Subject: flexible-rail welding carriage

We make welding equipment for shipyards and tank builders and sell it through dealers. They want a carriage that takes an ordinary MIG/MAG torch along a flexible rail and weaves it across the joint. We expect to sell 300 a year, each with one rail, and want to pay no more than 2,400 euros a set. Dealers do the repairs, so wearing parts should be trade items.

The rail must hold to steel without drilling or welding, on flat plate and round tanks down to 900 mm outside diameter. One set-up should give 1.5 m of weld from a rail no longer than 2.4 m. Seams run flat, level along a wall, or straight up it. One person carries the carriage by a handle, so 13 kg at most; the rail may weigh 30 kg. The carriage must go on and off anywhere along the rail and roll freely by hand for setting up. It must not run down a wall when the power fails.

Torch and hose weigh 3 kg, necks are 16 to 25 mm, and the hose pulls with up to 20 N. The seam lies 340 to 500 mm from the rail's middle. We need 45 mm of height setting, travel up to 1,500 mm/min, and a weave of 20 mm to each side about once a second, with its centre adjustable by 15 mm. At mid-weave, the torch's distance from the plate should not wander by more than 1.5 mm along a pass.

Stiffeners leave 230 mm beyond the rail's middle on the side away from the seam, and 420 mm above the plate.

Supply is 24 V, 4 A. The welder sets everything at the carriage, including current and voltage on the power source, which accepts an arc contact and two isolated control levels. The stop button must cut both motions and the arc even if the electronics hang. Worn torches can be live; the carriage must not become so. Expect grinding dust and spatter.

---

**What the brief asks of the structure**

With an 11 kg carriage and 3 kg of torch and hose, a vertical rail carries 14 × 9.81 = 137 N along its length. On flat plate the load is a tipping one: the torch and some 2.4 kg of head hang far out to one side. On a 900 mm tank the rail must bend and the rollers must still track.

**1. A strip that bends but does not sag**

The rail is a strip of 301 spring steel, 2,100 × 152 × 3 mm. Its stiffness goes with thickness cubed. At 2 mm it would sag 3.4 times as much under the torch. At 4 mm it would need 2.4 times the moment to bend. At 3 mm, a 900 mm tank takes EI/R = 193,000 × 342 / 545 = 121 N m.

Seven bridges 300 mm apart carry it on fourteen switchable magnets of 680 N. Clamps or straps alone would be slow on flat plate. With friction of 0.15 the magnets resist 14 × 680 × 0.15 = 1,430 N of sliding; rail, carriage and torch weigh at most 402 N.

The strip's ends are the weak point. Two magnets 41.5 mm wide resist tipping with 2 × 680 × 20.75 mm = 28 N m, which holds the strip to a radius of about 2.3 m. For a twofold reserve, the ends must be strapped on tanks below 9 m diameter.

**2. Driving without slip up a wall**

A friction wheel would slip on dust, and a rack fixed to the strip would stiffen it. So the strip has slots at 9.375 mm pitch, cut with its outline, and a sprocket with sixteen 6 mm ball pins runs in them. One turn advances 150 mm.

- **Need:** 137 N of weight, 20 N of hose pull and an estimated 65 to 130 N of roller drag on tight curves: 287 N at most.
- **Given:** 0.26 N m running torque × 32.6 × 0.85 / 23.9 mm = 300 N. The 32.6 is a 30:1 gearhead and a 25/23 gear pair.
- **Speed:** 1,500 mm/min is 10 rpm at the sprocket and 326 rpm at the motor.
- **Power failure:** a spring-applied brake of 0.32 N m holds 0.32 × 32.6 / 23.9 mm = 437 N.

The price decides the motor: a NEMA 17 stepper counted in steps, instead of a servo with an encoder.

**3. Holding the edges, yet coming off anywhere**

Four hardened vee rollers run on the strip's ground edges. The near pair is fixed. The far pair sits on a frame pressed in by disc springs with 580 N. At full reach on flat plate, the far pair carries about 68 N of weight plus 53 N × 550 mm / 152 mm = 192 N of tipping load. The 45-degree vee turns that 260 N into an equal outward thrust, well below 580 N. Level along a wall, the rollers take 137 + 20 N and, with the weight an estimated 100 mm off the strip, 137 × 100 / 152 = 90 N of tipping: 247 N, so they hold there too.

The two rollers of a pair stand 150 mm apart, half the bridge pitch, so one is over a bridge while the other is at mid-span. A knob draws the far rollers back 8 mm, and the carriage lifts off. A lever raises the drive 5 mm; the balls reach 3.5 mm below the strip's top face, so they come clear. A lock screw bars this lever until it is backed off, because a released carriage on a wall would fall.

The sprocket stands in line with one roller of each pair. Midway between the rollers, its depth in the slots would change with the curve.

**4. Reaching the seam without a long tail**

A 25 mm steel tube slides across the carriage, moved by a brass rack and a hand pinion. Its housing stands 110 mm to the seam side. Over the rail's middle, the same reach would need a tail of about 310 mm; here it is 200 mm.

The stops give 255 mm of stroke, and the torch reaches 301 to 557 mm. With 53 N at 411 mm from the housing, the round tube would bend 0.35 mm; the rack's flat and the key groove add to that. With the bar upright, the moving parts and torch weigh about 65 N. A wing screw locks the bar. With that screw open, two disc springs 0.6 mm thick under the knob would brake it with 70 N, and 5 N of reserve is too little. Four of 0.9 mm press with 604 N instead of 304 N and give 70 × 604 / 304 = 139 N, though the knob then takes (139 + 65) × 7.5 mm = 1.5 N m to raise the bar.

**5. Weaving in dust and spatter**

A straight cross slide would put long guides next to the arc. A pendulum swings on two bearings in a closed case with a lip seal. Its cost is an arc: at 20 mm to the side, with the wire 140 mm below the axis, the tip rises 1.4 mm.

A 24 V gearmotor turns a bought worm set of 30:1, giving 0.45 × 30 × 0.4 = 5.4 N m; I rate it at 5. In the worst attitude the torch asks 3 × 9.81 × 0.14 = 4.1 N m, and reversing in 0.1 s adds about 0.8, before the holder's own weight. The worm's lead angle of 4 degrees locks it, so no second brake is needed.

Between the bar and the pendulum, an M10 screw sets the height over 55 mm. A slit clamp on the bar sets the tilt.

**6. Keeping a live torch off the carriage**

The torch clamp is metal, for heat and grip. A 2 mm phenolic plate and two bushes separate it and its screws from the arm.

**7. Controls, stop and leads**

The steel box carries displays, knobs and switches between end walls that rise at least as high as the tallest knob. The latching stop button opens the coil circuit of a relay that feeds both motors, the brake and the arc relay, so no software is involved. Optocouplers isolate the levels sent to the power source.

The weaver's lead is coiled between two clips to follow the bar, and unplugs at the head. Motor and brake leads enter by a grommet in the box's left wall. The limit switches' leads run under the deck. A post 380 mm above the plate carries the handle and hose arm, clear of the weave motor, which reaches 294 mm.

**8. Made without tooling**

At 300 a year and this price, dies for castings are hard to recover.

- **Laser cut, bent where needed:** strip, foot brackets, case, panel, hose arm. Bends get real inside radii.
- **Milled from aluminium:** deck, cheeks, housings, slide, weaver case. Pockets have corner radii for the cutter.
- **Turned:** shafts, sleeves, nut, and rollers, which are then hardened and ground.
- **Hobbed:** drive gears, in 42CrMo4.
- **Bought:** magnets, motors, gearhead, brake, worm set, bearings, bushes, switches, knobs.

**Assembly**

1. Screw magnets to brackets, and the strip through its bars to the brackets.
2. Fit the clamp screw and roller frame to the far cheek, then the deck, then the near cheek with its rollers. Add guide post, lever stand, bar housing, box posts and limit switches, and run this chassis onto the rail.
3. Build the drive aside, lower it on its guide post, and add spring, cap, lock screw and lever.
4. Screw the open box to its posts, wire it and close it with its panel.
5. Fit bar, pinion, sleeve and knob, then the post.
6. Build the weaver, wheel before worm; join it to the slide and clamp the head on the bar.
7. Fit end stops and buffers.

For service, the head unplugs and slides off once its clamp is loose and its lead clip and keeper screw are out. The weaver case has a grease nipple.

**Check against the brief**

- **Weld length, rail length:** met on flat plate; at least 1,650 mm between switch points, 2,100 mm rail. Missed on a 900 mm tank, where the seam lies inside the strip and gets 1,650 × 450 / 545 = 1,360 mm. The strip must grow by about 170 mm. With the same overhang at its ends, eight bridges then stand 281 mm apart, not the 257 mm given below, and the torch distance changes by 1.6 × 281 / 300 = 1.5 mm, with nothing to spare; so the pitch must be worked out again.
- **Mass:** met; about 11 kg, and at most 27 kg, or 29.2 kg with the eighth bridge and 29.8 kg with the longer strip. The strap is carried separately.
- **Handle:** not shown; 120 N at 56 mm bends the post to 38 MPa at the handle hole but, unless the nut's clamping helps, the handle's 6.2 mm neck to 287 MPa. S235 yields at 235 MPa, so the handle needs a stronger steel.
- **On and off:** met; the far rollers draw back 8 mm, and the vees need 2 × 2.5 = 5 mm.
- **Free rolling:** met on flat plate. On tight curves the rollers drag an estimated 65 to 130 N; to be tested. Over half the carriage's weight is not free. For setting up there, the clamp knob must be backed off one turn, which takes away 1.5 mm of its springs' 1.8 mm, and tightened again before welding. The vees are 2.5 mm deep and still hold the strip; the drag that remains is to be tested too.
- **Hold without drilling or welding:** met on flat plate. By calculation also met from about 9 m diameter, where the magnets hold twice the strip's moment, but their pull on curved plate is to be tested. Missed below that, down to 900 mm, unless the ends are strapped. The set must gain a strap that closes round the tank and lets off slowly, in lengths that join up to π × 9 − 2 = 26 m; its pull has to be worked out.
- **Travel speed, vertical pull:** speed met by calculation on flat plate. A 900 mm tank needs 1,500 × 545 / 450 = 1,820 mm/min at the strip: missed until the motor turns at 395 rpm, and its torque there has to be worked out. Pull met on flat plate, 300 N against 157 N of weight and hose pull; on tight curves only 13 N may be left, so it is to be tested there.
- **Power failure:** met, 437 N against 157 N of weight and hose pull. The buffers will not catch a fall, so the carriage must be chained by its eyes on a wall; the set still lacks the chain.
- **Reach, height setting:** met; 301 to 557 mm, and 55 mm.
- **Weave:** width and shift met; 18 degrees gives 43 mm to each side against 35. Rate to be tested, as the torque reaches its 5 N m rating in the worst attitude. A stronger gearmotor must be chosen first.
- **Torch distance:** estimated to change by 0.7 mm along a span with the bar nearly in and 2 mm at full reach. Between these, 500 mm gives about 1.6 mm, so 1.5 mm is narrowly missed there; to be tested. An eighth bridge must close the pitch to 257 mm, for 1.6 × 257 / 300 = 1.4 mm, which is close enough to need the same test. The strip's bridge holes and the roller spacing follow, and the rail then weighs up to 27 + 2.2 = 29.2 kg.
- **Necks and hose pull:** met; the 26 mm bore takes the largest neck, and the screw reaches the smallest with 5 mm to spare. The hose bends the hook's wire to 20 × 42 / 6.28 = 134 MPa, below the 190 MPa of 304 steel.
- **Space:** met with the hose arm level; 200 mm and 380 mm. Turned upright, the arm stands above 420 mm, so it must gain a stop.
- **Supply:** met with the present gearmotor; loads take 2.5 A, so the stronger one may draw at most 1.5 A more.
- **Controls, stop, insulation:** met in layout; to be tested.
- **Dust and spatter:** to be tested.
- **Trade wearing parts:** met for bearings, bushes, seal and worm set; missed for our own pieces, such as rollers, ball pins, drive gears, rack, bar key and lead nut. Drive gears and rack must become catalogue parts, whose wider teeth need more room in their housings; for the rest we ask the buyer whether dealers may stock ours.
- **Price:** not costed. The open-loop stepper, bought gear sets and tool-free processes serve it.

One more weak spot: on tight curves the strip falls away from the left limit switch, which senses only 4 mm. The buffer then ends travel with the arc still on. With the eighth bridge's closer rollers, the right switch would miss its stop too. Both must move beside their rollers, where the strip keeps its height, and sense short steel targets on the strip.

**Open points, not yet in the model that follows**

- **Release waits for:** strap, chain, longer strip, faster travel, stronger gearmotor and handle, hose arm stop, both limit switches, eighth bridge, catalogue gears and rack, the buyer's word on spares, a costing, and all tests named above.

design.py (build123d, millimetres) builds the pieces and their assembly, and ends with product, the parts list, where each made piece names the folder of its shop programs. Its other words: bodies: what moves as one, the first standing still; joins: how the copies of a body hold; joints: a tree, each at 0 in the pose drawn; stops: copies that meet at the end of a range; couples: gears, screws, belts and cables; followers: pushed along until they touch; springs: their two ends; cables: drawn only; order: each copy with the way it comes from, and how far; show: about six seconds of the product at work; stands: false if it is held, hung or bolted down; mounted: what a wall, door or bench holds; pushed: stays until it is moved on; yearly: how many are made in a year; spec: the ratings, loads, sizes and flows of such a product; drives: what moves each axis; tools: tool points with their payload; unit: two parts of one bought reducer or screw. Part 1 of 3:

FILE: design.py
"""Flexible-rail welding carriage with pendulum weaver. X along the rail, Y toward the torch, Z away from the work."""

from math import atan, acos, cos, degrees, pi, radians, sin, sqrt, tan

from build123d import *


X, Y, Z = Vector(1, 0, 0), Vector(0, 1, 0), Vector(0, 0, 1)

# Metric screws: pitch, clearance hole, cap head diameter, key
METRIC = {2.5: (0.45, 2.9, 4.5, 2), 3: (0.5, 3.4, 5.5, 2.5), 4: (0.7, 4.5, 7, 3), 5: (0.8, 5.5, 8.5, 4), 6: (1, 6.6, 10, 5), 8: (1.25, 9, 13, 6), 10: (1.5, 11, 16, 8)}
# Ball bearings: bore, outside, width, outside of the inner ring
BEARINGS = {696: (6, 15, 5, 8.9), 626: (6, 19, 6, 10.2), 6800: (10, 19, 5, 12.9), 6900: (10, 22, 6, 13.8), 6901: (12, 24, 6, 15.8)}
press, slip, lead_in, backlash = 0.02, 0.04, 0.4, 0.1
snug = 0.008  # a bearing's seat on a shaft, m5; dowel pins are m6 and drawn at their nominal size
key_w, keyway_w, key_seat, key_top = 4, 4.06, 3.5, 7.8  # DIN 6885 key on a 12 mm shaft, from the axis
knob_screw_z, knob_hub, knob_flat, knob_flat_l = 8, 19, 3.3, 4.2  # a star knob's set screw stands in a notch of its 8 mm shaft
clip_t, clip_reach = 1.2, 10  # P-clips: band, and from screw to lead

# Rail
strip_l, strip_w, strip_t, strip_r, strip_z = 2100, 152, 3, 5, 94  # 3 thick against the head's twist; it still springs round work of 750 across
strip_land, strip_bevel = 1.6, 45  # both edges are ground to a right-angled vee, which fits the grooves of the rollers
strip_mid, strip_top = strip_z + strip_t / 2, strip_z + strip_t
rail_x = -42
hole_pitch, hole_y = 75, 50
strip_holes = round(strip_l / hole_pitch) - 1
slot_pitch, slot_w, slot_l = hole_pitch / 8, 6.2, 15
bridge_pitch, bridges = 300, 7
bridge_w, bridge_l, bridge_h, bridge_way = 30, 116, 28, 2
bracket_w, bracket_t, bracket_r, bracket_angle, bracket_crown, bracket_tip, bracket_corner = 42, 5, 5, 60, 65, 123, 5
magnet_w, magnet_h, magnet_cap, magnet_y, magnet_screw, magnet_hole = 41.5, 24, 14, 102, 13, 18
magnet_top = magnet_h + magnet_cap
bracket_top = strip_z - bridge_h
stop_x, stop_foot, stop_leg, stop_t, stop_l, stop_screw = strip_l / 2 - hole_pitch, 50, 30, 5, 136, 14
buffer_d, buffer_l, buffer_stud, buffer_y = 15, 15, 10, 30

# Chassis
deck_l, deck_t, deck_z, deck_near, deck_far = 254, 8, 124, -112, 132
deck_under = deck_z - deck_t
cheek_t, cheek_h, cheek_foot = 10, 43, 186
near_screws, far_screws = (-104, -14, 94), (-56, 3, 76)
beam_screws = [(x, z) for x in (-59, 18) for z in (-12.5, 12.5)]
tether_x, tether_z, tether_d = 98, 102, 12  # eyes for the chain that secures the carriage at height
wheelbase = bridge_pitch / 2  # one pair of rollers is over a bridge while the other is at mid-span
roller_xs = (-59, -59 + wheelbase)  # the first pair stands in line with the sprocket
roller_d, roller_track, roller_root, roller_w = 24, 19, 18.4, 15  # the track is the circle that the strip's edge touches
roller_y, roller_inset, roller_shim = (strip_w + roller_track) / 2, 7.5, 0.5
beam_l, beam_h, beam_front, beam_back = wheelbase + roller_d, 37, roller_y - roller_inset, -deck_near - cheek_t
fork_gap, fork_depth, fork_x = roller_w + 2 * roller_shim + 0.1, 20, 44
frame_t, frame_pins, frame_pin_d, frame_bush_d, frame_bush_l, frame_notch_w, frame_notch = 36, 26, 10, 12, 15, 28, 10
frame_pin_f7 = frame_pin_d - 0.02  # ISO 3547 bushes sit in H7 seats and slide on f7 pins
frame_pin_fit = frame_pin_f7 - 0.03
clamp_x, clamp_stroke = sum(roller_xs) / 2, deck_far - cheek_t - beam_front - frame_t
clamp_collar, clamp_ring, clamp_free, clamp_fitted = 3, 1.2, 9.1, 7.3  # the disc springs press each roller on with 290 N
limit_w, limit_l, limit_x, limit_y, limit_screws, limit_sunk, limit_clips = 12, 28, 85, 62, (5, 14), 4, (-40, 5)
wave_gap = 0.6  # squeezes a DIN 137 wave washer

# Travel drive; the housing's x and z count from the motor's axis, the lever's from its pivot
motor_x, motor_z = -68, 155.5
motor_w, motor_l, motor_caps, motor_holes, motor_pilot, motor_shaft, motor_flat = 42.3, 48, (8, 11), 31, 22, 5, 2  # NEMA 17
gearhead_y, gearhead_d, gearhead_l, gearhead_w, gearhead_flange, gearhead_square, gearhead_pilot, gearhead_ratio = -14, 42, 44, 52, 6, 42, 35, 30
gearhead_screw, gearhead_recess, brake_housing_l, brake_neck, brake_floor, brake_bore = 14, 18, 22, 11, 5.5, 37.5
brake_d, brake_l, brake_screw, brake_sunk, brake_notch, pilot_ring_t = 37, 14, 15, 2.6, 6, 2.4
brake_mid = brake_floor + brake_l / 2
brake_y = gearhead_y - gearhead_l
motor_y = brake_y - brake_housing_l
module, pinion_teeth, gear_teeth, gear_y, gear_w = 1.5, 23, 25, 7, 10
balls, ball_d, ball_shank, ball_reach, sprocket_d, sprocket_w = 16, 6, 4, 9, 43.9, 10
rolling_r = balls * slot_pitch / (2 * pi)
ball_circle = 24.2  # a little outside the rolling radius, so that each ball enters its slot freely, on curved work too
gear_centres = module * (pinion_teeth + gear_teeth) / 2
ball_z = strip_top - 0.5  # the balls bear just under the strip's top face
sprocket_dz = ball_z + ball_circle - motor_z
sprocket_dx = sqrt(gear_centres**2 - sprocket_dz**2)
plate_t, case_half, case_right, case_low, case_floor, case_back = 8, 31, 43, -51, 18, 26
case_y = gearhead_y + plate_t
case_screws, case_dowels = [(-26, 0), (-14, 25), (-25, -44), (33, -12)], [(-26, -33), (26, 5)]
tower_x, tower_y, tower_d, tower_top = 9, 50, 38, 49
tower_low = deck_z - motor_z
guide_d, guide_sunk, cap_d, cap_t, cap_z, cap_room, spring_z = 12, 4, 27, 3, 49.5, 5, 21
guide_bush_d, guide_bush_l, catch_d, catch_w, lock_l = 14, 15, 9, 6.2, 20
finger_y, finger_z, lock_z, oil_x, oil_z = 37, 38.5, 1, 2, 36
stand_x, stand_y, stand_w, stand_t, stand_screw, pivot_z = -24, 31, 24, 12, 6, 174
lever_t, lever_bore, crank_r, crank_angle, lever_swing, tail_r = 8, 8.03, 18, 135, 50, 14
stem_x, stem_z, stem_h, stem_tap = -26, 25, 7, 10
tail_angle = 270 + lever_swing / 2
lever_y = stand_y - wave_gap

# Control box; sizes count from the middle of its underside
box_x, box_y, box_z = 68.5, -18.5, 138
box_w, box_l, box_h, box_t, box_r, box_lip, guard_h, guard_fall = 131, 161, 66, 1.5, 1.5, 13, 96, 7
box_posts = [(x, y) for x in (-42, 42) for y in (-60, 60)]
panel_t, panel_l, window_t, board_t, panel_gap = 2, 157.6, 2, 1.6, 11
panel_screws = [(x, y) for x in (-58, 58) for y in (-73, 73)]
displays, display_w, display_l = [(-34, 38), (-7, 38), (-34, 21), (-7, 21), (-34, -34), (-34, -51)], 24, 13
small_knobs, large_knobs = [(-33, 65), (-7, 65)], [(-33, 1), (-7, 1), (22, 8)]
toggles, buttons = [(16, 55), (38, 42), (40, -26), (43, -46)], [(-8, -35), (14, -35), (41, 0)]
panel_board_w, panel_board_l, panel_spacers = 102, 146, [(x, y) for x in (-46.5, 46.5) for y in (-68, 68)]
drive_board_w, drive_board_l, drive_board_z, drive_spacers = 102, 108, 8, [(x, y) for x in (-46.5, 46.5) for y in (-49.5, 49.5)]
socket_z, socket_ys, weaver_socket_x, socket_hole, grommet_y, grommet_z, grommet_hole = 38, (-35, 5), -8, 16.2, -18, 20, 14
floor_grommet = (-26, 65)

# Cross bar; u points out of the rack's face, v across the rack toward the pinion
bar_x, bar_z, bar_d, bar_play, bar_bore, bar_near, bar_far, bar_tilt = -124, 142, 25, 0.06, 15, -168, 258, 35
rack_u, rack_h, rack_w, rack_near, rack_l = 11, 8, 12, -160, 350
rack_way_w, rack_way_u = rack_w + 1, rack_u + rack_h + 0.3
rack_room = 0.5  # at each end of the bar's flat, for the sawn rack
rack_flat = (rack_near - rack_room, rack_near + rack_l + rack_room)
rack_module, cross_teeth, cross_shift, cross_y = 1, 15, 0.3, 110
rack_screws, rack_stops, rack_screw_v = (-118, -28, 62, 152), (-152, 182), -1.5
cross_v = rack_w / 2 + rack_module * (cross_teeth / 2 + cross_shift - 1)
housing_near, housing_lug, housing_far, housing_boss = -34, -8, 14, 36  # along the bar, from the pinion
housing_top, housing_back, housing_foot, housing_screws, cross_lock_y = 30, 33, 8, [(x, y) for x in (36, 50) for y in (-22, 2)], -15
bar_bush_d, bar_bush_l, bar_key_h, bar_key_l, bar_key_u = 28, 15, 6, 39.5, -10.6
pinion_u, pinion_w, sleeve_d, sleeve_screw_u, cross_knob_u = 12.5, 7, 19, 25, 70
drag_fitted = 4.4  # disc springs under the knob brake the bar with 139 N, so that it stays put when it stands upright
sleeve_top = cross_knob_u - drag_fitted
keeper_y, keeper_w, keeper_depth = -12, 5.2, 2.2

# Head; sizes count from the end of the bar
swivel_t, swivel_l, swivel_d, swivel_low, swivel_top, lug_w, lug_z, lug_top, slit = 8, 28, 38, -52, 30, 20, 20, 28, 1.5
cross_slit_y = -swivel_t - 0.5 - slit / 2  # frees the clamp's jaws from the plate
swivel_screws, swivel_dowels, tommy_y = [(x, z) for x in (-15, 22) for z in (-26, 24)], [(-10, -39), (18, -39)], -19
slide_x, slide_w, slide_l, slide_low, slide_top, slide_end, slide_side, slide_back = 4, 56, 28, -54, 57, 10, 6, 7
slide_rod_x, slide_rod_y, slide_rod_d, lead_foot = 14.5, 17, 8, 5.98
slider_z, slider_w, slider_h, slider_flange, slider_t, nut_d, nut_l = 13, 42, 36, 60, 8, 14, 18
slider_screws = [(x, z) for x in (-6.5, 6.5) for z in (-24, 24)]
slider_face = slide_l + 0.5 + slider_t
slide_clip_y, slide_clip_z = 16, -38

# Weaver; sizes count from the weave axis, in the worm's plane
weave_y, weave_z, weaver_w, weaver_far, weaver_low, weaver_top = 338, 154, 36, 24, -28, 30
weaver_near = bar_far + slider_face - weave_y
worm_y, worm_d, worm_l, worm_lead, wheel_teeth, wheel_w, wheel_room = -22, 14, 18, 3.15, 30, 8, 36
worm_angle = degrees(atan(worm_lead / (pi * worm_d)))
worm_bearing_z, worm_shim, worm_hub, worm_bore, worm_pin = 23, 0.5, 9, 6, 2.5
wheel_hub, wheel_hub_d, wheel_seat, weave_backlash, weave_bearing_x, seal_d = -10, 20, 12.03, 0.02, (-17, 7), 19
weave_stop, weave_slot, weave_pin_d, weave_pin_r, weave_pin_angle = 20, 4, 6, 27, 8  # a pin in the hub ends the swing 2 degrees past the controller's range
side_t, cover_t, cover_top, flange_t, flange_screw, weave_motor_screw = 4, 12, 70, 8, 13.5, 13
side_screws, cover_screws = [(-34, -12), (-34, 12), (17, -21), (17, 21)], [(-31, -23), (9, -24), (-31, 20), (-25, 64)]
sensor_screw, motor_lead_y, motor_lead_hole, cover_roof = 12, -11, 6, 4
head_socket_y, head_plug_z, head_plug_l = -16, 13, 24
weave_motor_d, weave_gear_l, weave_motor_l = 32, 52, 34
hub_x, hub_w, hub_near, hub_top, hub_half, pinch_y = 35, 22, -44, 30, 12, 14
jaw_y, jaw_hinge, jaw_screw_y, jaw_spacer, jaw_stud = -5, 4, -14, 12, 40
rod_y, rod_z, rod_d, rod_l, rod_flat, rod_screw = -26, 13, 14, 66, 4, 57
arm_x, arm_w, arm_t, arm_top, arm_low, arm_foot = hub_x - 2 + rod_screw, 18, 6, 21, -67, 22
torch_x, torch_w, torch_l, torch_h, torch_bore, torch_y, torch_screw, insulator_t = 42, 38, 44, 53, 26, 23, 11, 2  # takes torch necks of 16 to 25
torch_knob_z, wire_tip = 24, 140

# Post, handle and hose arm
post_x, post_w, post_t, post_low, post_top, post_screws = -31, 25, 8, 78, 380, (87, 107)
post_clip_z = 129
handle_z, handle_d, handle_l, grip_d, grip_l = post_top - post_w / 2, 14, 100, 22, 104
hose_z, hose_tilt, hose_left, hose_hook, hose_w, hose_t, hose_gap = 332, 4, -46, 110, 22, 6, 8
hook_wire, hook_eye, hook_leg, hook_r, hook_tip, hook_angle = 4, 6, 42, 6, 6, -37


def place(at, way=Z, across=None):
    """A place whose z points along way."""
    return Location(Plane(at, x_dir=across or (Y if abs(Vector(way).X) > 0.99 else Y.cross(way) if Vector(way).X else X), z_dir=way))


def polar(r, angle):
    return r * cos(radians(angle)), r * sin(radians(angle))


def block(x, y, z, mode=Mode.ADD):
    with Locations((x[0], y[0], z[0])):
        Box(x[1] - x[0], y[1] - y[0], z[1] - z[0], align=Align.MIN, mode=mode)


def rod(at, way, d, length, mode=Mode.ADD):
    with Locations(place(at, way)):
        Cylinder(d / 2, length, align=(Align.CENTER, Align.CENTER, Align.MIN), mode=mode)


def holes(points, way, d, depth, mouth=0):
    """Holes that enter at the points; mouth is the depth of a 90 degree chamfer."""
    with Locations(*[place(p, way) for p in points]):
        Cylinder(d / 2, depth, align=(Align.CENTER, Align.CENTER, Align.MIN), mode=Mode.SUBTRACT)
        if mouth:
            Cone(d / 2 + mouth, d / 2, mouth, align=(Align.CENTER, Align.CENTER, Align.MIN), mode=Mode.SUBTRACT)


def tapped(points, way, m, depth):
    """Blind threads, with the core hole three pitches deeper."""
    holes(points, way, m, depth)
    holes(points, way, round(m - METRIC[m][0], 1), depth + 3 * METRIC[m][0])


def reamed(points, way, d, depth, mouth=0):
    """Blind fits, with the drilled hole 1 mm deeper."""
    holes(points, way, d, depth, mouth)
    holes(points, way, round(d - 0.2, 1), depth + 1)


def counterbored(points, way, m, depth, sunk):
    holes(points, way, METRIC[m][1], depth)
    holes(points, way, METRIC[m][2] + 0.6, sunk)


def countersunk(points, way, m, depth):
    holes(points, way, METRIC[m][1], depth, (2.24 * m - METRIC[m][1]) / 2)


def outline(corners, plane=Plane.XY):
    """A polygon; a corner's third number is its radius."""
    turning = sum(a[0] * b[1] - a[1] * b[0] for a, b in zip(corners, corners[1:] + corners[:1]))
    with BuildSketch(plane) as sketch:
        Polygon(*[c[:2] for c in corners[:: 1 if turning > 0 else -1]], align=None)
        for u, v, r in (c for c in corners if len(c) == 3):
            fillet(sketch.vertices().sort_by_distance((u, v, 0))[0], r)
    return sketch.sketch


def rounded(u, v, r, plane=Plane.XY):
    return outline([(u[0], v[0], r), (u[1], v[0], r), (u[1], v[1], r), (u[0], v[1], r)], plane)


def front(y):
    """The X-Z plane at y; it faces -Y."""
    return Plane.XZ.offset(-y)


def turn(section):
    """Revolves a half section of (radius, z) about z."""
    revolve(outline(section, Plane.XZ), Axis.Z)


def shaft(steps, edge=lead_in):
    """The half section of a shaft of (diameter, from, to) steps, chamfered at both ends."""
    side = [(d / 2, z) for d, *ends in steps for z in ends]
    (r0, z0), (r1, z1) = side[0], side[-1]
    return [(0, z0), (r0 - edge, z0), (r0, z0 + edge), *side[1:-1], (r1, z1 - edge), (r1 - edge, z1), (0, z1)]


def ring(bore, outside, z0, z1, edge=0.3):
    """The half section of a bush, chamfered inside and out."""
    a, b = bore / 2, outside / 2
    return [(a, z0 + edge), (a + edge, z0), (b - edge, z0), (b, z0 + edge), (b, z1 - edge), (b - edge, z1), (a + edge, z1), (a, z1 - edge)]


def keyway(z0, z1):
    block((0, key_top), (-keyway_w / 2, keyway_w / 2), (z0, z1), Mode.SUBTRACT)


def keyseat(z0, z1):
    with BuildSketch(Plane.YZ.offset(key_seat)) as seat:
        with Locations((0, (z0 + z1) / 2)):
            SlotOverall(z1 - z0, key_w, rotation=90)
    extrude(seat.sketch, key_w, mode=Mode.SUBTRACT)


def notch_ends(hub):
    return hub + knob_screw_z - knob_flat_l / 2, hub + knob_screw_z + knob_flat_l / 2


def knob_notch(hub):
    """The flat for the set screw of a star knob whose hub begins at z = hub."""
    block((knob_flat, 4), (-4, 4), notch_ends(hub), Mode.SUBTRACT)


def gear_outline(m, teeth, plane=Plane.XY, shift=0, play=backlash, addendum=1):
    """Involute teeth of 20 degrees, with a tooth on +x."""
    pitch, thickness = m * teeth / 2, m * (pi / 2 + 2 * shift * tan(radians(20))) - play
    base, tip, root = pitch * cos(radians(20)), pitch + (addendum + shift) * m, pitch - (1.25 - shift) * m
    involute = lambda r: degrees(tan(acos(base / r)) - acos(base / r))
    half = lambda r: degrees(thickness / (2 * pitch)) + involute(pitch) - involute(r)
    start = max(base, root + 0.35 * m)
    flank = [(r, half(r)) for r in (start + (tip - start) * k / 4 for k in range(5))]
    foot = flank[0][1] + degrees(0.12 * m / root)
    with BuildSketch(plane) as sketch:
        with BuildLine():
            for a in (k * 360 / teeth for k in range(teeth)):
                for side in (-1, 1):
                    Line(polar(root, a + side * foot), polar(start, a + side * flank[0][1]))
                    Spline(*[polar(r, a + side * h) for r, h in flank])
                Line(polar(tip, a - flank[-1][1]), polar(tip, a + flank[-1][1]))
                Line(polar(root, a + foot), polar(root, a + 360 / teeth - foot))
        make_face()
    return sketch.sketch


# ---- Rail

slot_xs = [(k + 0.5) * slot_pitch - strip_l / 2 for k in range(round(strip_l / slot_pitch))]
bridge_xs = [(k - (bridges - 1) / 2) * bridge_pitch for k in range(bridges)]
magnet_screws = [(magnet_screw, -magnet_screw), (-magnet_screw, magnet_screw)]
strip_edge = (strip_t - strip_land) / 2


def make_strip():
    with BuildPart() as strip:
        with BuildSketch():
            RectangleRounded(strip_l, strip_w, strip_r)
            with Locations([(x, 0) for x in slot_xs]):
                SlotOverall(slot_l, slot_w, rotation=90, mode=Mode.SUBTRACT)
            with GridLocations(hole_pitch, 2 * hole_y, strip_holes, 2):
                Circle(METRIC[5][1] / 2, mode=Mode.SUBTRACT)
        extrude(amount=strip_t)
        for y in (-1, 1):
            for face, land in ((0, strip_edge), (strip_t, strip_t - strip_edge)):
                bevel = [(y * strip_w / 2, face), (y * strip_w / 2, land), (y * (strip_w / 2 - strip_edge / tan(radians(strip_bevel))), face)]
                extrude(outline(bevel, Plane.YZ), strip_l / 2, both=True, mode=Mode.SUBTRACT)
    return strip.part


def make_bridge_bar():
    with BuildPart() as bar:
        block((-bridge_w / 2, bridge_w / 2), (-bridge_l / 2, bridge_l / 2), (0, bridge_h))
        block((-bridge_w / 2, bridge_w / 2), (-10, 10), (bridge_h - bridge_way, bridge_h), Mode.SUBTRACT)  # way for the sprocket's balls
        holes([(0, y, bridge_h) for y in (-hole_y, hole_y)], -Z, METRIC[5][1], bridge_h)
    return bar.part


bracket_drop = bracket_top - bracket_t - magnet_top
bracket_knee = bracket_crown + bracket_drop / tan(radians(bracket_angle))


def make_foot_bracket():
    """Built on the underside of its crown."""
    shift, outer = bracket_t * tan(radians(bracket_angle / 2)), bracket_r + bracket_t
    half = [(bracket_crown - shift, 0, bracket_r), (bracket_knee - shift, -bracket_drop, outer), (bracket_tip, -bracket_drop), (bracket_tip, bracket_t - bracket_drop), (bracket_knee, bracket_t - bracket_drop, bracket_r), (bracket_crown, bracket_t, outer)]
    with BuildPart() as bracket:
        extrude(outline(half + [(-y, *rest) for y, *rest in half[::-1]], Plane.YZ), bracket_w / 2, both=True)
        fillet([e for e in bracket.edges().filter_by(Axis.Z) if abs(e.center().Y) > bracket_tip - 1], bracket_corner)
        holes([(0, y, bracket_t) for y in (-hole_y, hole_y)], -Z, 5, bracket_t)
        for y in (-magnet_y, magnet_y):
            holes([(0, y, -bracket_drop)], Z, magnet_hole, bracket_t)
            countersunk([(u, y + v, bracket_t - bracket_drop) for u, v in magnet_screws], -Z, 4, bracket_t)  # sunk, since the magnet's knob swings over them
    return bracket.part


buffer_z = deck_z - deck_t / 2 - strip_top


def make_end_stop():
    """An angle, built about its heel. The limit switch senses its foot just before the deck meets the buffers."""
    with BuildPart() as stop:
        extrude(outline([(0, 0), (stop_foot, 0), (stop_foot, stop_t), (stop_t, stop_t), (stop_t, stop_leg), (0, stop_leg)], Plane.XZ), stop_l / 2, both=True)
        holes([(stop_screw, y, 0) for y in (-hole_y, hole_y)], Z, 5, stop_t)
        holes([(0, y, buffer_z) for y in (-buffer_y, buffer_y)], X, 4, stop_t)
    return stop.part


# ---- Chassis

cheek_screws = [(x, deck_near + cheek_t / 2) for x in near_screws] + [(x, deck_far - cheek_t / 2) for x in far_screws]
guide_at = (motor_x + tower_x, tower_y)
stand_screws = [(stand_x + x, stand_y + stand_t / 2) for x in (-stand_screw, stand_screw)]
limit_way = (box_x + floor_grommet[0], box_y + floor_grommet[1])


def make_deck():
    with BuildPart() as deck:
        extrude(rounded((-deck_l / 2, deck_l / 2), (deck_near, deck_far), 2), -deck_t)
        extrude(rounded((motor_x - case_half - 0.1, motor_x + case_right + 0.1), (gearhead_y - 4, case_back + 4), 3.5), -deck_t, mode=Mode.SUBTRACT)  # guides the drive
        holes([(*p, 0) for p in cheek_screws + stand_screws], -Z, METRIC[5][1], deck_t)
        holes([(*guide_at, 0)], -Z, guide_d - press, guide_sunk, lead_in)
        holes([(*guide_at, 0)], -Z, METRIC[6][1], deck_t)
        holes([(box_x + x, box_y + y, 0) for x, y in box_posts], -Z, 4, deck_t)
        holes([(bar_x + x, cross_y + y, 0) for x, y in housing_screws], -Z, 5, deck_t)
        tapped([(side * (limit_x + x), limit_y, -deck_t) for side in (-1, 1) for x in limit_screws], Z, 3, 5)
        holes([(x, limit_y + clip_reach, 0) for x in limit_clips], -Z, 4, deck_t)
        holes([(*limit_way, 0)], -Z, grommet_hole, deck_t)
    return deck.part


def cheek_blank(screws):
    """Lies flat: y = 0 is the edge under the deck, z runs toward the viewer."""
    extrude(outline([(-deck_l / 2, 0), (-deck_l / 2, -2, 2), (-cheek_foot / 2, -cheek_h, 4), (cheek_foot / 2, -cheek_h, 4), (deck_l / 2, -2, 2), (deck_l / 2, 0)]), cheek_t)
    tapped([(x, 0, cheek_t / 2) for x in screws], -Y, 5, 13)


def make_near_cheek():
    with BuildPart() as cheek:
        cheek_blank(near_screws)
        countersunk([(x, strip_mid - deck_under + z, cheek_t) for x, z in beam_screws], -Z, 5, cheek_t)
    return cheek.part


def make_far_cheek():
    with BuildPart() as cheek:
        cheek_blank(far_screws)
        holes([(clamp_x + x, strip_mid - deck_under, cheek_t) for x in (-frame_pins, frame_pins)], -Z, frame_pin_fit, cheek_t, lead_in)
        holes([(clamp_x, strip_mid - deck_under, cheek_t)], -Z, 10, cheek_t)
        holes([(x, tether_z - deck_under, cheek_t) for x in (-tether_x, tether_x)], -Z, tether_d, cheek_t)
        holes([(post_x, z - deck_under, cheek_t) for z in post_screws], -Z, 6, cheek_t)
    return cheek.part


def roller_forks(thickness, inner):
    """A bar that lies on its back, slotted from inner to each end for a roller on its pin."""
    block((-beam_l / 2, beam_l / 2), (-beam_h / 2, beam_h / 2), (0, thickness))
    for side in (-1, 1):
        extrude(rounded((side * inner, side * beam_l), (-fork_gap / 2, fork_gap / 2), 5.5, Plane.XY.offset(thickness)), -fork_depth, mode=Mode.SUBTRACT)
    holes([(x - clamp_x, beam_h / 2, thickness - roller_inset) for x in roller_xs], -Y, 6 - 0.03, beam_h, lead_in)


def make_roller_beam():
    with BuildPart() as beam:
        roller_forks(beam_back - beam_front, -10)
        tapped([(x - clamp_x, z, 0) for x, z in beam_screws], Z, 5, 8)
    return beam.part


def roller_section(stock=0):
    """stock: what is left on the vee and the bearing seats for the grinder."""
    bore, w, r, root, seat = (BEARINGS[696][1] - press / 2) / 2 - stock, roller_w / 2, roller_d / 2, roller_root / 2 + stock, roller_w / 2 - BEARINGS[696][2]
    flank = lambda at: strip_land / 2 + (at - roller_track / 2) * tan(radians(strip_bevel)) - stock
    half = [(root, flank(root)), (r, flank(r)), (r, w - 0.5), (r - 0.5, w), (bore + 0.3, w), (bore, w - 0.3), (bore, seat), (6.5, seat)]
    return half + [(x, -z) for x, z in half[::-1]]


def make_roller():
    with BuildPart() as roller:
        turn(roller_section())
    return roller.part


def make_roller_frame():
    with BuildPart() as frame:
        roller_forks(frame_t, fork_x)
        for side in (-1, 1):
            block(sorted((side * fork_x, side * beam_l)), (-beam_h, beam_h), (0, frame_t - beam_back + beam_front), Mode.SUBTRACT)
        block((-frame_notch_w / 2, frame_notch_w / 2), (-beam_h, beam_h), (frame_t - frame_notch, frame_t), Mode.SUBTRACT)
        holes([(x, 0, 0) for x in (-frame_pins, frame_pins)], Z, frame_bush_d, frame_t, lead_in)
        holes([(x, 0, frame_t) for x in (-frame_pins, frame_pins)], -Z, frame_bush_d, lead_in, lead_in)
        holes([(0, 0, 0)], Z, 8.5, frame_t)
        holes([(0, 0, 0)], Z, 18.5, clamp_ring + clamp_fitted)
    return frame.part


clamp_thread = (-cheek_t - clamp_stroke, -3)
clamp_clip = clamp_thread[0] - frame_t + frame_notch - (clamp_free - clamp_fitted)


def make_clamp_screw():
    """z = 0 is the outer face of the far cheek. The collar seats there when the disc springs have their load; the clip draws the frame back."""
    with BuildPart() as screw:
        turn(shaft([
            (8 - press, clamp_clip - 3.5, clamp_clip - 0.95), (7, clamp_clip - 0.95, clamp_clip), (8 - press, clamp_clip, clamp_thread[0]), (10, *clamp_thread),
            (8, clamp_thread[1], 0), (16, 0, clamp_collar), (8 - press, clamp_collar, clamp_collar + 17),
        ]))
        knob_notch(clamp_collar)
    return screw.part


# ---- Travel drive

flange_holes = [(x, z) for x in (-gearhead_square / 2, gearhead_square / 2) for z in (-gearhead_square / 2, gearhead_square / 2)]
tie_holes = [(x, z) for x in (-motor_holes / 2, motor_holes / 2) for z in (-motor_holes / 2, motor_holes / 2)]
gearhead_holes = [polar(gearhead_screw, a) for a in (45, 135, 225, 315)]
case_lower = [(case_half, -2, 8), (case_right, -14, 4), (case_right, case_low, 3), (-case_half, case_low, 3), (-case_half, case_half, 4)]


def make_motor_plate():
    with BuildPart() as plate:
        extrude(outline([(case_half, case_half, 4), *case_lower], front(case_y)), plate_t)
        holes([(0, gearhead_y, 0)], Y, gearhead_pilot + slip, plate_t, lead_in)
        holes([(x, gearhead_y, z) for x, z in flange_holes + case_screws], Y, 4, plate_t)
        holes([(x, case_y, z) for x, z in case_dowels], -Y, 4 + press, plate_t)
        holes([(sprocket_dx, case_y, sprocket_dz)], -Y, BEARINGS[6900][1], BEARINGS[6900][2], lead_in)
        holes([(sprocket_dx, case_y, sprocket_dz)], -Y, 18, plate_t)
    return plate.part


def make_drive_housing():
    r = tower_d / 2
    with BuildPart() as housing:
        extrude(outline([(13, case_half, 4), (case_half, 13, 4), *case_lower], front(stand_y)), stand_y - case_y)
        with BuildSketch(front(stand_y)) as back:
            Rectangle(4 * case_right, 4 * case_right)
            with Locations((tower_x, tower_low)):
                Rectangle(tower_d, tower_top - tower_low, align=(Align.CENTER, Align.MIN), mode=Mode.SUBTRACT)
        extrude(back.sketch, stand_y - case_back, mode=Mode.SUBTRACT)
        block((tower_x - r, tower_x + r), (stand_y, tower_y), (tower_low, tower_top))
        rod((tower_x, tower_y, tower_low), Z, tower_d, tower_top - tower_low)
        with BuildSketch(front(case_floor)) as room:
            Circle(21.5)
            with Locations((sprocket_dx, sprocket_dz)):
                Circle(28.5)
                Rectangle(57, 30, align=(Align.CENTER, Align.MAX))
        extrude(room.sketch, case_floor - case_y, mode=Mode.SUBTRACT)
        holes([(0, case_floor, 0)], Y, 24, 4)
        holes([(sprocket_dx, case_floor, sprocket_dz)], Y, BEARINGS[6900][1], BEARINGS[6900][2], lead_in)
        holes([(sprocket_dx, case_floor, sprocket_dz)], Y, 18, BEARINGS[6900][2] + 0.7)
        counterbored([(x, case_back, z) for x, z in case_screws], -Y, 4, case_back - case_y, 4.4)
        reamed([(x, case_y, z) for x, z in case_dowels], Y, 4 - press, 8)
        top = [(tower_x, tower_y, tower_top)]
        holes(top, -Z, cap_d + 1, cap_room, lead_in)
        holes(top, -Z, 22, tower_top - spring_z)
        holes(top, -Z, guide_bush_d - press, tower_top - tower_low)
        reamed([(tower_x + r, finger_y, finger_z)], -X, 8 - press, 11, lead_in)
        holes([(tower_x - r, tower_y, lock_z)], X, 6, r)
        holes([(oil_x, stand_y, oil_z)], Y, 4, 14)
    return housing.part


def frame_square(plane, corner=4):
    a, b = motor_w / 2, motor_w / 2 - corner
    return outline([(a, b), (b, a), (-b, a), (-a, b), (-a, -b), (-b, -a), (b, -a), (a, -b)], plane)


def notch_outline(plane, more=0):
    """The way of the brake's lead, open toward the motor."""
    with BuildSketch(plane) as notch:
        with Locations((0, brake_mid)):
            Circle(brake_notch / 2 + more)
            Rectangle(brake_notch + 2 * more, brake_housing_l - brake_mid, align=(Align.CENTER, Align.MIN))
    return notch.sketch


def make_brake_housing():
    """z = 0 lies on the gearhead, the motor on top."""
    with BuildPart() as housing:
        rod((0, 0, 0), Z, gearhead_d - 1, brake_neck)
        extrude(frame_square(Plane.XY.offset(brake_neck)), brake_housing_l - brake_neck)
        rod((0, 0, 0), -Z, gearhead_recess - slip, 2)
        holes([(0, 0, brake_housing_l)], -Z, brake_bore + slip, brake_housing_l - brake_floor, lead_in)
        holes([(0, 0, brake_floor)], -Z, 10, brake_floor + 2)
        holes([(0, y, brake_floor) for y in (-brake_screw, brake_screw)], -Z, 2.5, brake_floor)
        counterbored([(*p, brake_floor) for p in gearhead_holes], -Z, 3, brake_floor, 3.2)
        tapped([(*p, brake_housing_l) for p in tie_holes], -Z, 3, 7)
        extrude(notch_outline(Plane.YZ.offset(motor_w / 2)), -4, mode=Mode.SUBTRACT)
    return housing.part


def make_pilot_ring():
    """Centres the motor in the brake housing."""
    a, b = (motor_pilot + slip) / 2, brake_bore / 2
    with BuildPart() as pilot:
        turn([(a, 0), (b, 0), (b, pilot_ring_t - 0.3), (b - 0.3, pilot_ring_t), (a + 0.3, pilot_ring_t), (a, pilot_ring_t - 0.3)])
    return pilot.part


def make_drive_pinion():
    with BuildPart() as pinion:
        extrude(gear_outline(module, pinion_teeth), gear_w)
        holes([(0, 0, gear_w)], -Z, 12 + press, gear_w)
        keyway(0, gear_w)
    return pinion.part


gear_hub, gear_hub_d = gear_y - sprocket_w / 2, 22


def make_drive_gear():
    with BuildPart() as gear:
        extrude(gear_outline(module, gear_teeth), gear_w)
        rod((0, 0, 0), -Z, gear_hub_d, gear_hub)
        holes([(0, 0, gear_w)], -Z, 12, gear_w + gear_hub)
        keyway(-gear_hub, gear_w)
    return gear.part


def make_sprocket():
    with BuildPart() as sprocket:
        turn(ring(12, sprocket_d, -sprocket_w / 2, sprocket_w / 2, lead_in))
        keyway(-sprocket_w / 2, sprocket_w / 2)
        for a in (k * 360 / balls for k in range(balls)):
            with Locations(Rot(0, 0, a)):
                holes([(sprocket_d / 2, 0, 0)], -X, ball_shank - 0.03, 8)
    return sprocket.part


def make_ball_pin():
    with BuildPart() as pin:
        turn(shaft([(ball_shank, -ball_reach, 0)]))
        Sphere(ball_d / 2)
    return pin.part


def make_sprocket_shaft():
    """z = 0 is the rail's middle."""
    shoulders = (-sprocket_w / 2, gear_y + gear_w)
    with BuildPart() as axle:
        turn(shaft([(10 + snug, case_y - 6, shoulders[0]), (12 - press, *shoulders), (10 + snug, shoulders[1], case_floor + 6)]))
        keyseat(shoulders[0] + 1, shoulders[1] - 1)
    return axle.part


guide_l = cap_z - tower_low + guide_sunk
catch_ends = tuple(lock_z - tower_low + guide_sunk + z for z in (-catch_w / 2, catch_w / 2))


def make_guide_post():
    """The lock screw enters its groove only when the drive is right down, and then bars the release lever."""
    low, high = catch_ends
    with BuildPart() as post:
        turn(shaft([(guide_d - slip, 0, low), (catch_d, low, high), (guide_d - slip, high, guide_l)], 0.6))
        tapped([(0, 0, 0)], Z, 6, 14)
        tapped([(0, 0, guide_l)], -Z, 6, 14)
    return post.part


cap_thread = (-11, -2.5)


def make_spring_cap():
    with BuildPart() as cap:
        turn(shaft([(6, *cap_thread), (4.6, cap_thread[1], 0), (cap_d, 0, cap_t)], 0.7))
        holes([(x, 0, cap_t) for x in (-5, 5)], -Z, 2.1, 1.5)  # for a pin spanner
    return cap.part


spring_d, spring_wire, spring_free, spring_fitted = 21, 2.5, 42, cap_z - spring_z  # 170 N


def make_drive_spring():
    with BuildPart() as spring:
        rod((0, 0, 0), Z, spring_d, spring_fitted)
        holes([(0, 0, 0)], Z, spring_d - 2 * spring_wire, spring_fitted)
    return spring.part


def make_lever_stand():
    """Built about the pivot; z = 0 is its back."""
    low = deck_z - pivot_z
    with BuildPart() as stand:
        extrude(outline([(-stand_w / 2, low), (stand_w / 2, low), (stand_w / 2, 8, 6), (-stand_w / 2, 8, 6)]), stand_t)
        with BuildSketch(Plane.XY.offset(stand_t)):  # ends the lever's swing
            SlotArc(CenterArc((0, 0), tail_r, tail_angle - lever_swing, lever_swing, mode=Mode.PRIVATE), 4.1)
        extrude(amount=-5, mode=Mode.SUBTRACT)
        holes([(0, 0, stand_t)], -Z, 8.1, 10 - lever_t - wave_gap)
        holes([(0, 0, stand_t)], -Z, 6, stand_t)
        tapped([(x, low, stand_t / 2) for x in (-stand_screw, stand_screw)], Y, 5, 14)
    return stand.part


def make_lever():
    with BuildPart() as lever:
        extrude(outline([(stem_x - 6, stem_z), (stem_x - 6, stem_z - 8, 3), (-14, 1, 8), (1, -17, 4), (11, -17, 3), (10, 6, 6), (stem_x + 9, stem_z)]), lever_t)
        holes([(0, 0, lever_t)], -Z, lever_bore, lever_t, lead_in)
        holes([(*polar(crank_r, crank_angle), lever_t)], -Z, 6 - press, lever_t)
        holes([(*polar(tail_r, tail_angle), lever_t)], -Z, 4 - press, lever_t)
        holes([(stem_x, stem_z, lever_t / 2)], -Y, 5, stem_tap)
        holes([(stem_x, stem_z, lever_t / 2)], -Y, 4.2, stem_tap + 7)
    return lever.part


stem_threads = ((-8.5, -1.6), (stem_h + 2, stem_h + 10))


def make_lever_stem():
    with BuildPart() as stem:
        turn(shaft([(5, *stem_threads[0]), (3.8, stem_threads[0][1], 0), (lever_t, 0, stem_h), (4.6, stem_h, stem_threads[1][0]), (6, *stem_threads[1])], 0.6))
    return stem.part


# ---- Control box

box_bend = box_t + box_r


def guard_corners(base):
    """An end wall, rising from base as a guard over the knobs."""
    w, neck = box_w / 2, box_w / 2 - box_bend
    return [(-neck, base), (neck, base), (neck, box_bend + 1), (w, box_bend + 1), (w, guard_h - guard_fall, 19), (-w, guard_h, 27), (-w, box_bend + 1), (-neck, box_bend + 1)]


def make_case():
    w, l = box_w / 2, box_l / 2
    with BuildPart() as case:  # the four corner seams are welded from inside before the powder coat
        side = [(w, 0, box_bend), (w, box_h, box_bend), (w - box_lip, box_h), (w - box_lip, box_h - box_t), (w - box_t, box_h - box_t, box_r), (w - box_t, box_t, box_r)]
        extrude(outline(side + [(-x, *rest) for x, *rest in side[::-1]], Plane.XZ), panel_l / 2, both=True)
        for y in (l - box_bend, -l):
            block((-w, w), (y, y + box_bend), (0, box_bend + 1), Mode.SUBTRACT)
        end = [(l, 0, box_bend), (l, box_bend + 0.5), (l - box_t, box_bend + 0.5), (l - box_t, box_t, box_r)]
        extrude(outline(end + [(-y, *rest) for y, *rest in end[::-1]], Plane.YZ), w - box_bend, both=True)
        for y in (l, box_t - l):
            extrude(outline(guard_corners(box_bend), front(y)), box_t)
        holes([(*p, 0) for p in box_posts], Z, METRIC[4][1], box_t)
        holes([(*p, 0) for p in drive_spacers], Z, 4.2, box_t)
        holes([(*p, box_h) for p in panel_screws], -Z, 4.2, box_t)
        holes([(w, y, socket_z) for y in socket_ys], -X, socket_hole, box_t)
        holes([(weaver_socket_x, l, socket_z)], -Y, socket_hole, box_t)
        holes([(-w, grommet_y, grommet_z)], X, grommet_hole, box_t)
        holes([(*floor_grommet, 0)], Z, grommet_hole, box_t)
    return case.part


def make_panel():
    with BuildPart() as panel:
        with BuildSketch():
            RectangleRounded(box_w, panel_l, 1.5)
            with Locations(displays):
                RectangleRounded(display_w, display_l, 1, mode=Mode.SUBTRACT)
            with Locations(small_knobs + large_knobs + buttons):
                Circle(7.3 / 2, mode=Mode.SUBTRACT)
            with Locations(toggles):
                Circle(6.3 / 2, mode=Mode.SUBTRACT)
            with Locations(panel_screws + panel_spacers):
                Circle(METRIC[3][1] / 2, mode=Mode.SUBTRACT)
        extrude(amount=panel_t)
    return panel.part


def make_window():
    """A red filter behind two displays, one above the other."""
    with BuildPart() as window:
        with BuildSketch():
            RectangleRounded(display_w + 2.6, displays[0][1] - displays[2][1] + display_l + 8, 1)
        extrude(amount=window_t)
    return window.part


def bare_board(width, length, spacers):
    with BuildPart() as board:
        with BuildSketch():
            Rectangle(width, length)
            with Locations(spacers):
                Circle(1.6, mode=Mode.SUBTRACT)
        extrude(amount=board_t)
    return board.part


def make_panel_board():
    return bare_board(panel_board_w, panel_board_l, panel_spacers)


def make_drive_board():
    return bare_board(drive_board_w, drive_board_l, drive_spacers)


# ---- Cross bar; its pieces lie with v along x and u along z

U, V = Vector(-cos(radians(bar_tilt)), 0, sin(radians(bar_tilt))), Vector(sin(radians(bar_tilt)), 0, cos(radians(bar_tilt)))
rack_pitch = pi * rack_module
rack_gaps = [y for y in (cross_y + (k + cross_teeth % 2 / 2) * rack_pitch for k in range(-200, 200)) if rack_near + 2 < y < rack_near + rack_l - 2]
cross_range = (cross_y + housing_boss + METRIC[5][2] / 2 - rack_stops[1], cross_y + housing_near - METRIC[5][2] / 2 - rack_stops[0])
bar_key_y = (housing_near + housing_boss) / 2
bar_keyway = (round(cross_y + bar_key_y - bar_key_l / 2 - cross_range[1] - 5), bar_key_u + 0.1)  # where it ends, and its floor


def leaned(x, z):
    """(v, u) of a point that lies x to the right of the bar's axis and z above it."""
    return V.dot(Vector(x, 0, z)), U.dot(Vector(x, 0, z))


def make_bar():
    with BuildPart() as bar:
        r, groove = (bar_d - bar_play) / 2, bar_far + keeper_y
        low, high = groove - keeper_w / 2, groove + keeper_w / 2
        side = [(r - 1, bar_near), (r, bar_near + 1), (r, low), (r - keeper_depth, low), (r - keeper_depth, high), (r, high), (r, bar_far - 1), (r - 1, bar_far)]
        revolve(outline([(bar_bore / 2, bar_near), *side, (bar_bore / 2, bar_far)]), Axis.Y)
        block((-r, r), rack_flat, (rack_u, r), Mode.SUBTRACT)
        holes([(rack_screw_v, y, rack_u) for y in rack_screws], -Z, 3, rack_u - 5)
        holes([(rack_screw_v, y, rack_u) for y in rack_stops], -Z, 5, rack_u - 5)
        with BuildSketch(Plane.XY.offset(bar_keyway[1])):
            SlotCenterPoint((0, (bar_keyway[0] + bar_far) / 2), (0, bar_far), keyway_w)
        extrude(amount=-key_w, mode=Mode.SUBTRACT)
    return bar.part


def make_rack():
    depth, edge = 2.25 * rack_module, rack_w / 2
    half = lambda below: rack_pitch / 4 + backlash / 2 + (rack_module - below) * tan(radians(20))
    with BuildPart() as rack:
        with BuildSketch():
            with Locations((0, rack_near + rack_l / 2)):
                Rectangle(rack_w, rack_l)
            with Locations([(0, y) for y in rack_gaps]):
                Polygon((edge, -half(0)), (edge, half(0)), (edge - depth, half(depth)), (edge - depth, -half(depth)), align=None, mode=Mode.SUBTRACT)
        extrude(amount=rack_h)
        countersunk([(rack_screw_v, y, rack_h) for y in rack_screws], -Z, 3, rack_h)
        holes([(rack_screw_v, y, rack_h) for y in rack_stops], -Z, METRIC[5][1], rack_h)
    return rack.part


def make_bar_housing():
    sole, side, cheek, foot = deck_z - bar_z, -25, -22, housing_screws[-1][0] + 7
    body = [leaned(foot, sole), (*leaned(foot, sole + housing_foot), 1.5), (*leaned(22, sole + housing_foot), 5.5), (housing_back, -2, 1.5), (housing_back, housing_top, 1.5), (-10, housing_top, 1.5)]
    with BuildPart() as housing:
        extrude(outline([*body, (-14, 23, 5.5), (side, 23, 1.5), (side, -6, 1), ((sole + 6 * U.Z) / V.Z, -6, 5.5)], front(housing_lug)), housing_lug - housing_near)
        extrude(outline([*body, (cheek, 9, 5), (cheek, (sole - cheek * V.Z) / U.Z, 1)], front(housing_far)), housing_far - housing_lug)
        with BuildSketch(front(housing_boss)) as boss:
            with Locations((1.5, 2)):
                Circle(21)
            add(outline([leaned(x, z) for x, z in ((-30, sole), (30, sole), (30, sole - 10), (-30, sole - 10))]), mode=Mode.SUBTRACT)
        extrude(boss.sketch, housing_boss - housing_far)
        holes([(0, housing_near, 0)], Y, bar_bush_d, housing_boss - housing_near, 0.6)
        holes([(0, housing_boss, 0)], -Y, bar_bush_d, 0.6, 0.6)
        block((-rack_way_w / 2, rack_way_w / 2), (housing_near, housing_boss), (0, rack_way_u), Mode.SUBTRACT)
        block((-keyway_w / 2, keyway_w / 2), (housing_near, housing_boss), (bar_key_u - bar_key_h, 0), Mode.SUBTRACT)
        holes([(cross_v, 0, housing_top)], -Z, sleeve_d, housing_top - pinion_u + 0.1, lead_in)
        holes([(-1, -19, housing_top)], -Z, 10, housing_top - rack_u - rack_h)  # grease hole over the rack
        holes([(housing_back, 0, sleeve_screw_u)], -X, 4, housing_back - cross_v)
        holes([(side, cross_lock_y, 0)], X, 5, 15)
        for x, y in housing_screws:
            v, u = leaned(x, sole + housing_foot)
            holes([(v, y, u)], Vector(-V.Z, 0, -U.Z), METRIC[5][1], housing_foot)
    return housing.part


def make_bar_key():
    """Lies between the bushes and takes the head's twist, so that the rack runs clear."""
    with BuildPart() as key:
        block((-key_w / 2, key_w / 2), (-bar_key_l / 2, bar_key_l / 2), (-bar_key_h, 0))
    return key.part


pinion_steps = [(10 - slip, 1, sleeve_top - pinion_u), (8 - press, sleeve_top - pinion_u, cross_knob_u + 17 - pinion_u)]


def make_cross_pinion():
    with BuildPart() as pinion:
        extrude(gear_outline(rack_module, cross_teeth, shift=cross_shift), pinion_w)
        turn(shaft(pinion_steps))
        knob_notch(cross_knob_u - pinion_u)
    return pinion.part


sleeve_u = pinion_u + pinion_w


def make_pinion_sleeve():
    plug, top, r = housing_top - sleeve_u, sleeve_top - sleeve_u, sleeve_d / 2 - press
    with BuildPart() as sleeve:
        turn([(5, lead_in), (5 + lead_in, 0), (r - lead_in, 0), (r, lead_in), (r, plug + 4), (8, plug + 8), (8, top - lead_in), (8 - lead_in, top), (5, top)])
    return sleeve.part


# ---- Head


def make_swivel():
    r, w = swivel_d / 2, slide_w / 2
    with BuildPart() as swivel:
        extrude(rounded((slide_x - w + 1, slide_x + w - 1), (swivel_low, swivel_top), 5, Plane.XZ), swivel_t)
        with BuildSketch(Plane.XZ) as boss:
            Circle(r)
            Rectangle(lug_w, lug_top, align=(Align.CENTER, Align.MIN))
            fillet([v for v in boss.vertices() if abs(v.X) < r - 1 and 0 < v.Y < lug_top - 1], 5.5)
        extrude(amount=swivel_l)
        holes([(0, -swivel_l, 0)], Y, bar_d - press, swivel_l, 0.6)
        block((-slit / 2, slit / 2), (-swivel_l, 0), (0, swivel_top), Mode.SUBTRACT)
        block((-r, r), (cross_slit_y - slit / 2, cross_slit_y + slit / 2), (0, lug_top), Mode.SUBTRACT)
        counterbored([(r, tommy_y, lug_z)], -X, 6, r, r - lug_w / 2)
        holes([(0, tommy_y, lug_z)], -X, 6, r)
        holes([(0, keeper_y, -r)], Z, 5, 9)
        holes([(x, -swivel_t, z) for x, z in swivel_screws], Y, METRIC[5][1], swivel_t)
        holes([(x, -swivel_t, z) for x, z in swivel_dowels], Y, 4 + press, swivel_t)
    return swivel.part


slide_room = (slide_low + slide_end, slide_top - slide_end)


def make_slide_body():
    w = slide_w / 2
    with BuildPart() as body:
        extrude(rounded((-w, w), (slide_low, slide_top), 1.5, front(slide_l)), slide_l)
        extrude(rounded((slide_side - w, w - slide_side), slide_room, 3.5, front(slide_l)), slide_l - slide_back, mode=Mode.SUBTRACT)
        holes([(x - slide_x, 0, z) for x, z in swivel_screws], Y, 5, slide_back)
        holes([(x - slide_x, 0, z) for x, z in swivel_dowels], Y, 4 - press, slide_back)
        holes([(x, slide_rod_y, slide_top) for x in (-slide_rod_x, slide_rod_x)], -Z, slide_rod_d + press, slide_end, lead_in)
        holes([(x, slide_rod_y, slide_low) for x in (-slide_rod_x, slide_rod_x)], Z, slide_rod_d + press, slide_end)
        holes([(x, slide_l, slide_low + slide_end / 2) for x in (-slide_rod_x, slide_rod_x)], -Y, 4, slide_l - slide_rod_y)  # the rods' set screws
        holes([(0, slide_rod_y, slide_top)], -Z, 10.03, slide_end, lead_in)
        holes([(0, slide_rod_y, slide_low)], Z, lead_foot + 0.05, slide_end)
        holes([(w, slide_clip_y, slide_clip_z)], -X, 4, slide_side)
    return body.part


def make_slider():
    w, h = slider_w / 2, slider_h / 2
    with BuildPart() as slider:
        extrude(rounded((-w, w), (-slider_flange / 2, slider_flange / 2), 4, front(slider_face)), slider_t)
        extrude(rounded((-w, w), (-h, h), 4, front(slider_face)), slider_face - slide_back - 1)
        holes([(x, slide_rod_y, -h) for x in (-slide_rod_x, slide_rod_x)], Z, slide_rod_d + 0.07, slider_h)
        holes([(0, slide_rod_y, -h)], Z, nut_d - press, nut_l, lead_in)
        holes([(0, slide_rod_y, -h)], Z, METRIC[10][1], slider_h)
        countersunk([(x - slide_x, slider_face - slider_t, z) for x, z in slider_screws], Y, 4, slider_t)
    return slider.part


lead_thread, lead_relief, lead_knob_z = (slide_room[0], slide_room[1] - 14), 4, slide_top + 0.05


def make_lead_screw():
    clip = slide_low - 0.1
    with BuildPart() as screw:
        turn(shaft([(lead_foot, clip - 3, clip - 0.75), (5, clip - 0.75, clip), (lead_foot, clip, lead_thread[0]), (10, *lead_thread), (8, lead_thread[1], lead_thread[1] + lead_relief), (10 - press, lead_thread[1] + lead_relief, slide_top), (8 - press, slide_top, slide_top + 17)]))
        knob_notch(lead_knob_z)
    return screw.part


def make_lead_nut():
    with BuildPart() as nut:
        turn(ring(10, nut_d + 0.03, 0, nut_l, lead_in))
    return nut.part


# ---- Weaver

flange_screws = [(x, worm_y + y) for x in (-flange_screw, flange_screw) for y in (-flange_screw, flange_screw)]
weave_motor_screws = [(x, worm_y + y) for x, y in (polar(weave_motor_screw, a) for a in (0, 90, 180, 270))]
side_x = -weaver_w / 2 - side_t
cover_mid = side_x - cover_t / 2 + 0.5
slider_dz = bar_z + slider_z - weave_z
worm_foot = -worm_l / 2 - worm_hub - BEARINGS[626][2]


def side_corners(far):
    """The side plate and its cover rise beside the motor as a junction box."""
    return [(weaver_near + 6, weaver_low, 4), (far, weaver_low, 4), (far, weaver_top - 2, 4), (0, weaver_top + 3, 5.5), (0, cover_top, 4), (-30, cover_top, 4), (-30, weaver_top + 3, 5.5), (weaver_near + 6, weaver_top - 4, 4)]

def make_weaver_case():
    w, seat = weaver_w / 2, weave_bearing_x[1]
    with BuildPart() as case:
        extrude(outline([(weaver_near, weaver_low), (weaver_far, weaver_low, 4), (weaver_far, weaver_top, 4), (weaver_near, weaver_top)], Plane.YZ), w, both=True)
        holes([(-w, 0, 0)], X, wheel_room, w + seat, lead_in)
        holes([(seat, 0, 0)], X, BEARINGS[6901][1], BEARINGS[6901][2], lead_in)
        holes([(seat, 0, 0)], X, seal_d, w - seat)
        top = [(0, worm_y, weaver_top)]
        holes(top, -Z, BEARINGS[6800][1] + press, weaver_top - worm_foot + worm_shim, lead_in)
        holes(top, -Z, 15, weaver_top - worm_foot + worm_shim + 1)
        holes([(0, weaver_far, 0)], -Y, 6, weaver_far - wheel_room / 2 + 1)  # for the grease nipple
        with BuildSketch(Plane.YZ.offset(w)):
            SlotArc(Edge.make_circle(weave_pin_r, start_angle=-weave_stop, end_angle=weave_stop), weave_pin_d + 0.2, rotation=180 + weave_pin_angle)
        extrude(amount=-weave_slot, mode=Mode.SUBTRACT)
        tapped([(-w, *p) for p in side_screws], X, 3, 7)
        tapped([(*p, weaver_top) for p in flange_screws], -Z, 3, 7)
        tapped([(x, weaver_near, z + slider_dz) for x, z in slider_screws], Y, 4, 9.2)
    return case.part


def make_side_plate():
    inner = weave_bearing_x[0] + BEARINGS[6901][2]
    with BuildPart() as plate:
        extrude(outline(side_corners(weaver_far), Plane.YZ.offset(side_x)), side_t)
        rod((side_x, 0, 0), X, wheel_room - slip, inner - side_x)
        holes([(inner, 0, 0)], -X, BEARINGS[6901][1], BEARINGS[6901][2], lead_in)
        holes([(inner, 0, 0)], -X, 19, BEARINGS[6901][2] + 1)
        holes([(side_x, 0, 0)], X, 7, 5)
        countersunk([(side_x, *p) for p in side_screws], X, 3, side_t)
        holes([(side_x, *p) for p in cover_screws], X, 3, side_t)
        tapped([(side_x, 0, z) for z in (-sensor_screw - 3, sensor_screw + 3)], X, 2.5, 5)
    return plate.part


def make_sensor_cover():
    with BuildPart() as cover:
        extrude(outline(side_corners(14), Plane.YZ.offset(side_x)), -cover_t)
        extrude(rounded((-25, 11.5), (-19.5, 22), 3.5, Plane.YZ.offset(side_x)), 2 - cover_t, mode=Mode.SUBTRACT)
        extrude(rounded((-19, -3), (0, cover_top - cover_roof), 3.5, Plane.YZ.offset(side_x)), 2 - cover_t, mode=Mode.SUBTRACT)
        for heights in ((weaver_low, 14), (weaver_top - 2, cover_top)):  # leaves a rib across the cover
            block((side_x - cover_t, side_x - cover_t + 1), (weaver_near, weaver_far), heights, Mode.SUBTRACT)
        counterbored([(side_x - cover_t, *p) for p in cover_screws], X, 3, cover_t, 3.4)
        holes([(cover_mid, head_socket_y, weaver_low)], Z, 8, 8.5)
        holes([(cover_mid, motor_lead_y, cover_top)], -Z, motor_lead_hole, cover_roof)
    return cover.part


def make_motor_flange():
    """z = 0 lies on the case, on the worm's axis."""
    with BuildPart() as flange:
        extrude(rounded((-weaver_w / 2 + 0.5, weaver_w / 2 - 0.5), (-weaver_w / 2, weaver_w / 2), 4), flange_t)
        rod((0, 0, 0), -Z, BEARINGS[6800][1] - slip, weaver_top - worm_bearing_z - BEARINGS[6800][2] - worm_shim)
        holes([(0, 0, flange_t)], -Z, 15, flange_t + 2)
        holes([(0, 0, flange_t)], -Z, 16 + press, 2.5, lead_in)
        holes([(x, y - worm_y, flange_t) for x, y in flange_screws], -Z, METRIC[3][1], flange_t)
        counterbored([(x, y - worm_y, 0) for x, y in weave_motor_screws], Z, 3, flange_t, 3.3)
    return flange.part


worm_socket, worm_collar, worm_screw_z, worm_pin_z = 15, 13, 19, -(worm_l + worm_hub) / 2
worm_steps = [(worm_bore - press / 2, worm_foot, worm_l / 2), (11, worm_l / 2, 15), (worm_collar, 15, worm_bearing_z), (10 + snug, worm_bearing_z, worm_bearing_z + 6)]


def make_worm_shaft():
    with BuildPart() as axle:
        turn(shaft(worm_steps))
        reamed([(0, 0, worm_steps[-1][2])], -Z, 6 + press, worm_socket)
        holes([(-worm_collar / 2, 0, worm_screw_z)], X, 3, 5)
        holes([(-worm_bore, 0, worm_pin_z)], X, worm_pin, 2 * worm_bore)
    return axle.part


sensor_end, sensor_flat, weave_keys = side_x - 7, 2, ((wheel_hub + 1, wheel_w / 2 - 1), (hub_x + 3, hub_x + hub_w - 3))


def make_weave_shaft():
    with BuildPart() as axle:
        turn(shaft([(6 - press, sensor_end, weave_bearing_x[0]), (12 + snug, weave_bearing_x[0], wheel_hub), (wheel_seat, wheel_hub, wheel_w / 2), (15.5, wheel_w / 2, weave_bearing_x[1]), (12 + snug, weave_bearing_x[1], weaver_w / 2 + 1), (12 - press, weaver_w / 2 + 1, hub_x + hub_w)]))
        for ends in weave_keys:
            keyseat(*ends)
        block((sensor_flat, 3), (-3, 3), (sensor_end, side_x + 1), Mode.SUBTRACT)  # drives the angle sensor
    return axle.part


def make_hub():
    """Lies flat: z along the weave shaft, x toward the carriage, y down."""
    with BuildPart() as hub:
        extrude(outline([(-hub_near, hub_half, 3), (-hub_near, -hub_top, 3), (-jaw_y, -hub_top, 2), (-jaw_y, -hub_half, 5.5), (-pinch_y - 7, -hub_half, 2), (-pinch_y - 7, hub_half, 2)]), hub_w)
        holes([(0, 0, hub_w)], -Z, 12, hub_w, lead_in)
        keyway(0, hub_w)
        block((-pinch_y - 7, 0), (-slit / 2, slit / 2), (0, hub_w), Mode.SUBTRACT)
        holes([(-rod_y, -rod_z, hub_w)], -Z, rod_d, hub_w, lead_in)
        block((0, -hub_near - jaw_hinge), (-rod_z - slit / 2, -rod_z + slit / 2), (0, hub_w), Mode.SUBTRACT)  # frees the jaw that grips the cross rod
        holes([(-jaw_screw_y, -hub_top, hub_w / 2)], Y, METRIC[6][1], hub_top - rod_z)
        tapped([(-jaw_screw_y, -rod_z, hub_w / 2)], Y, 6, 13)
        holes([(*polar(weave_pin_r, weave_pin_angle), hub_w)], -Z, weave_pin_d - press, hub_w)
        holes([(-pinch_y, -hub_half, hub_w / 2)], Y, METRIC[5][1], hub_half)
        holes([(-pinch_y, 0, hub_w / 2)], Y, 5, hub_half)
    return hub.part


rod_shoulder = rod_screw - arm_w / 2 - 0.2


def make_cross_rod():
    with BuildPart() as bar:
        turn(shaft([(rod_d - press, 0, rod_l)], 0.6))
        block((rod_flat, rod_d), (-rod_d, rod_d), (rod_shoulder, rod_l), Mode.SUBTRACT)
        holes([(rod_flat, 0, rod_screw)], -X, 6, rod_d)
    return bar.part
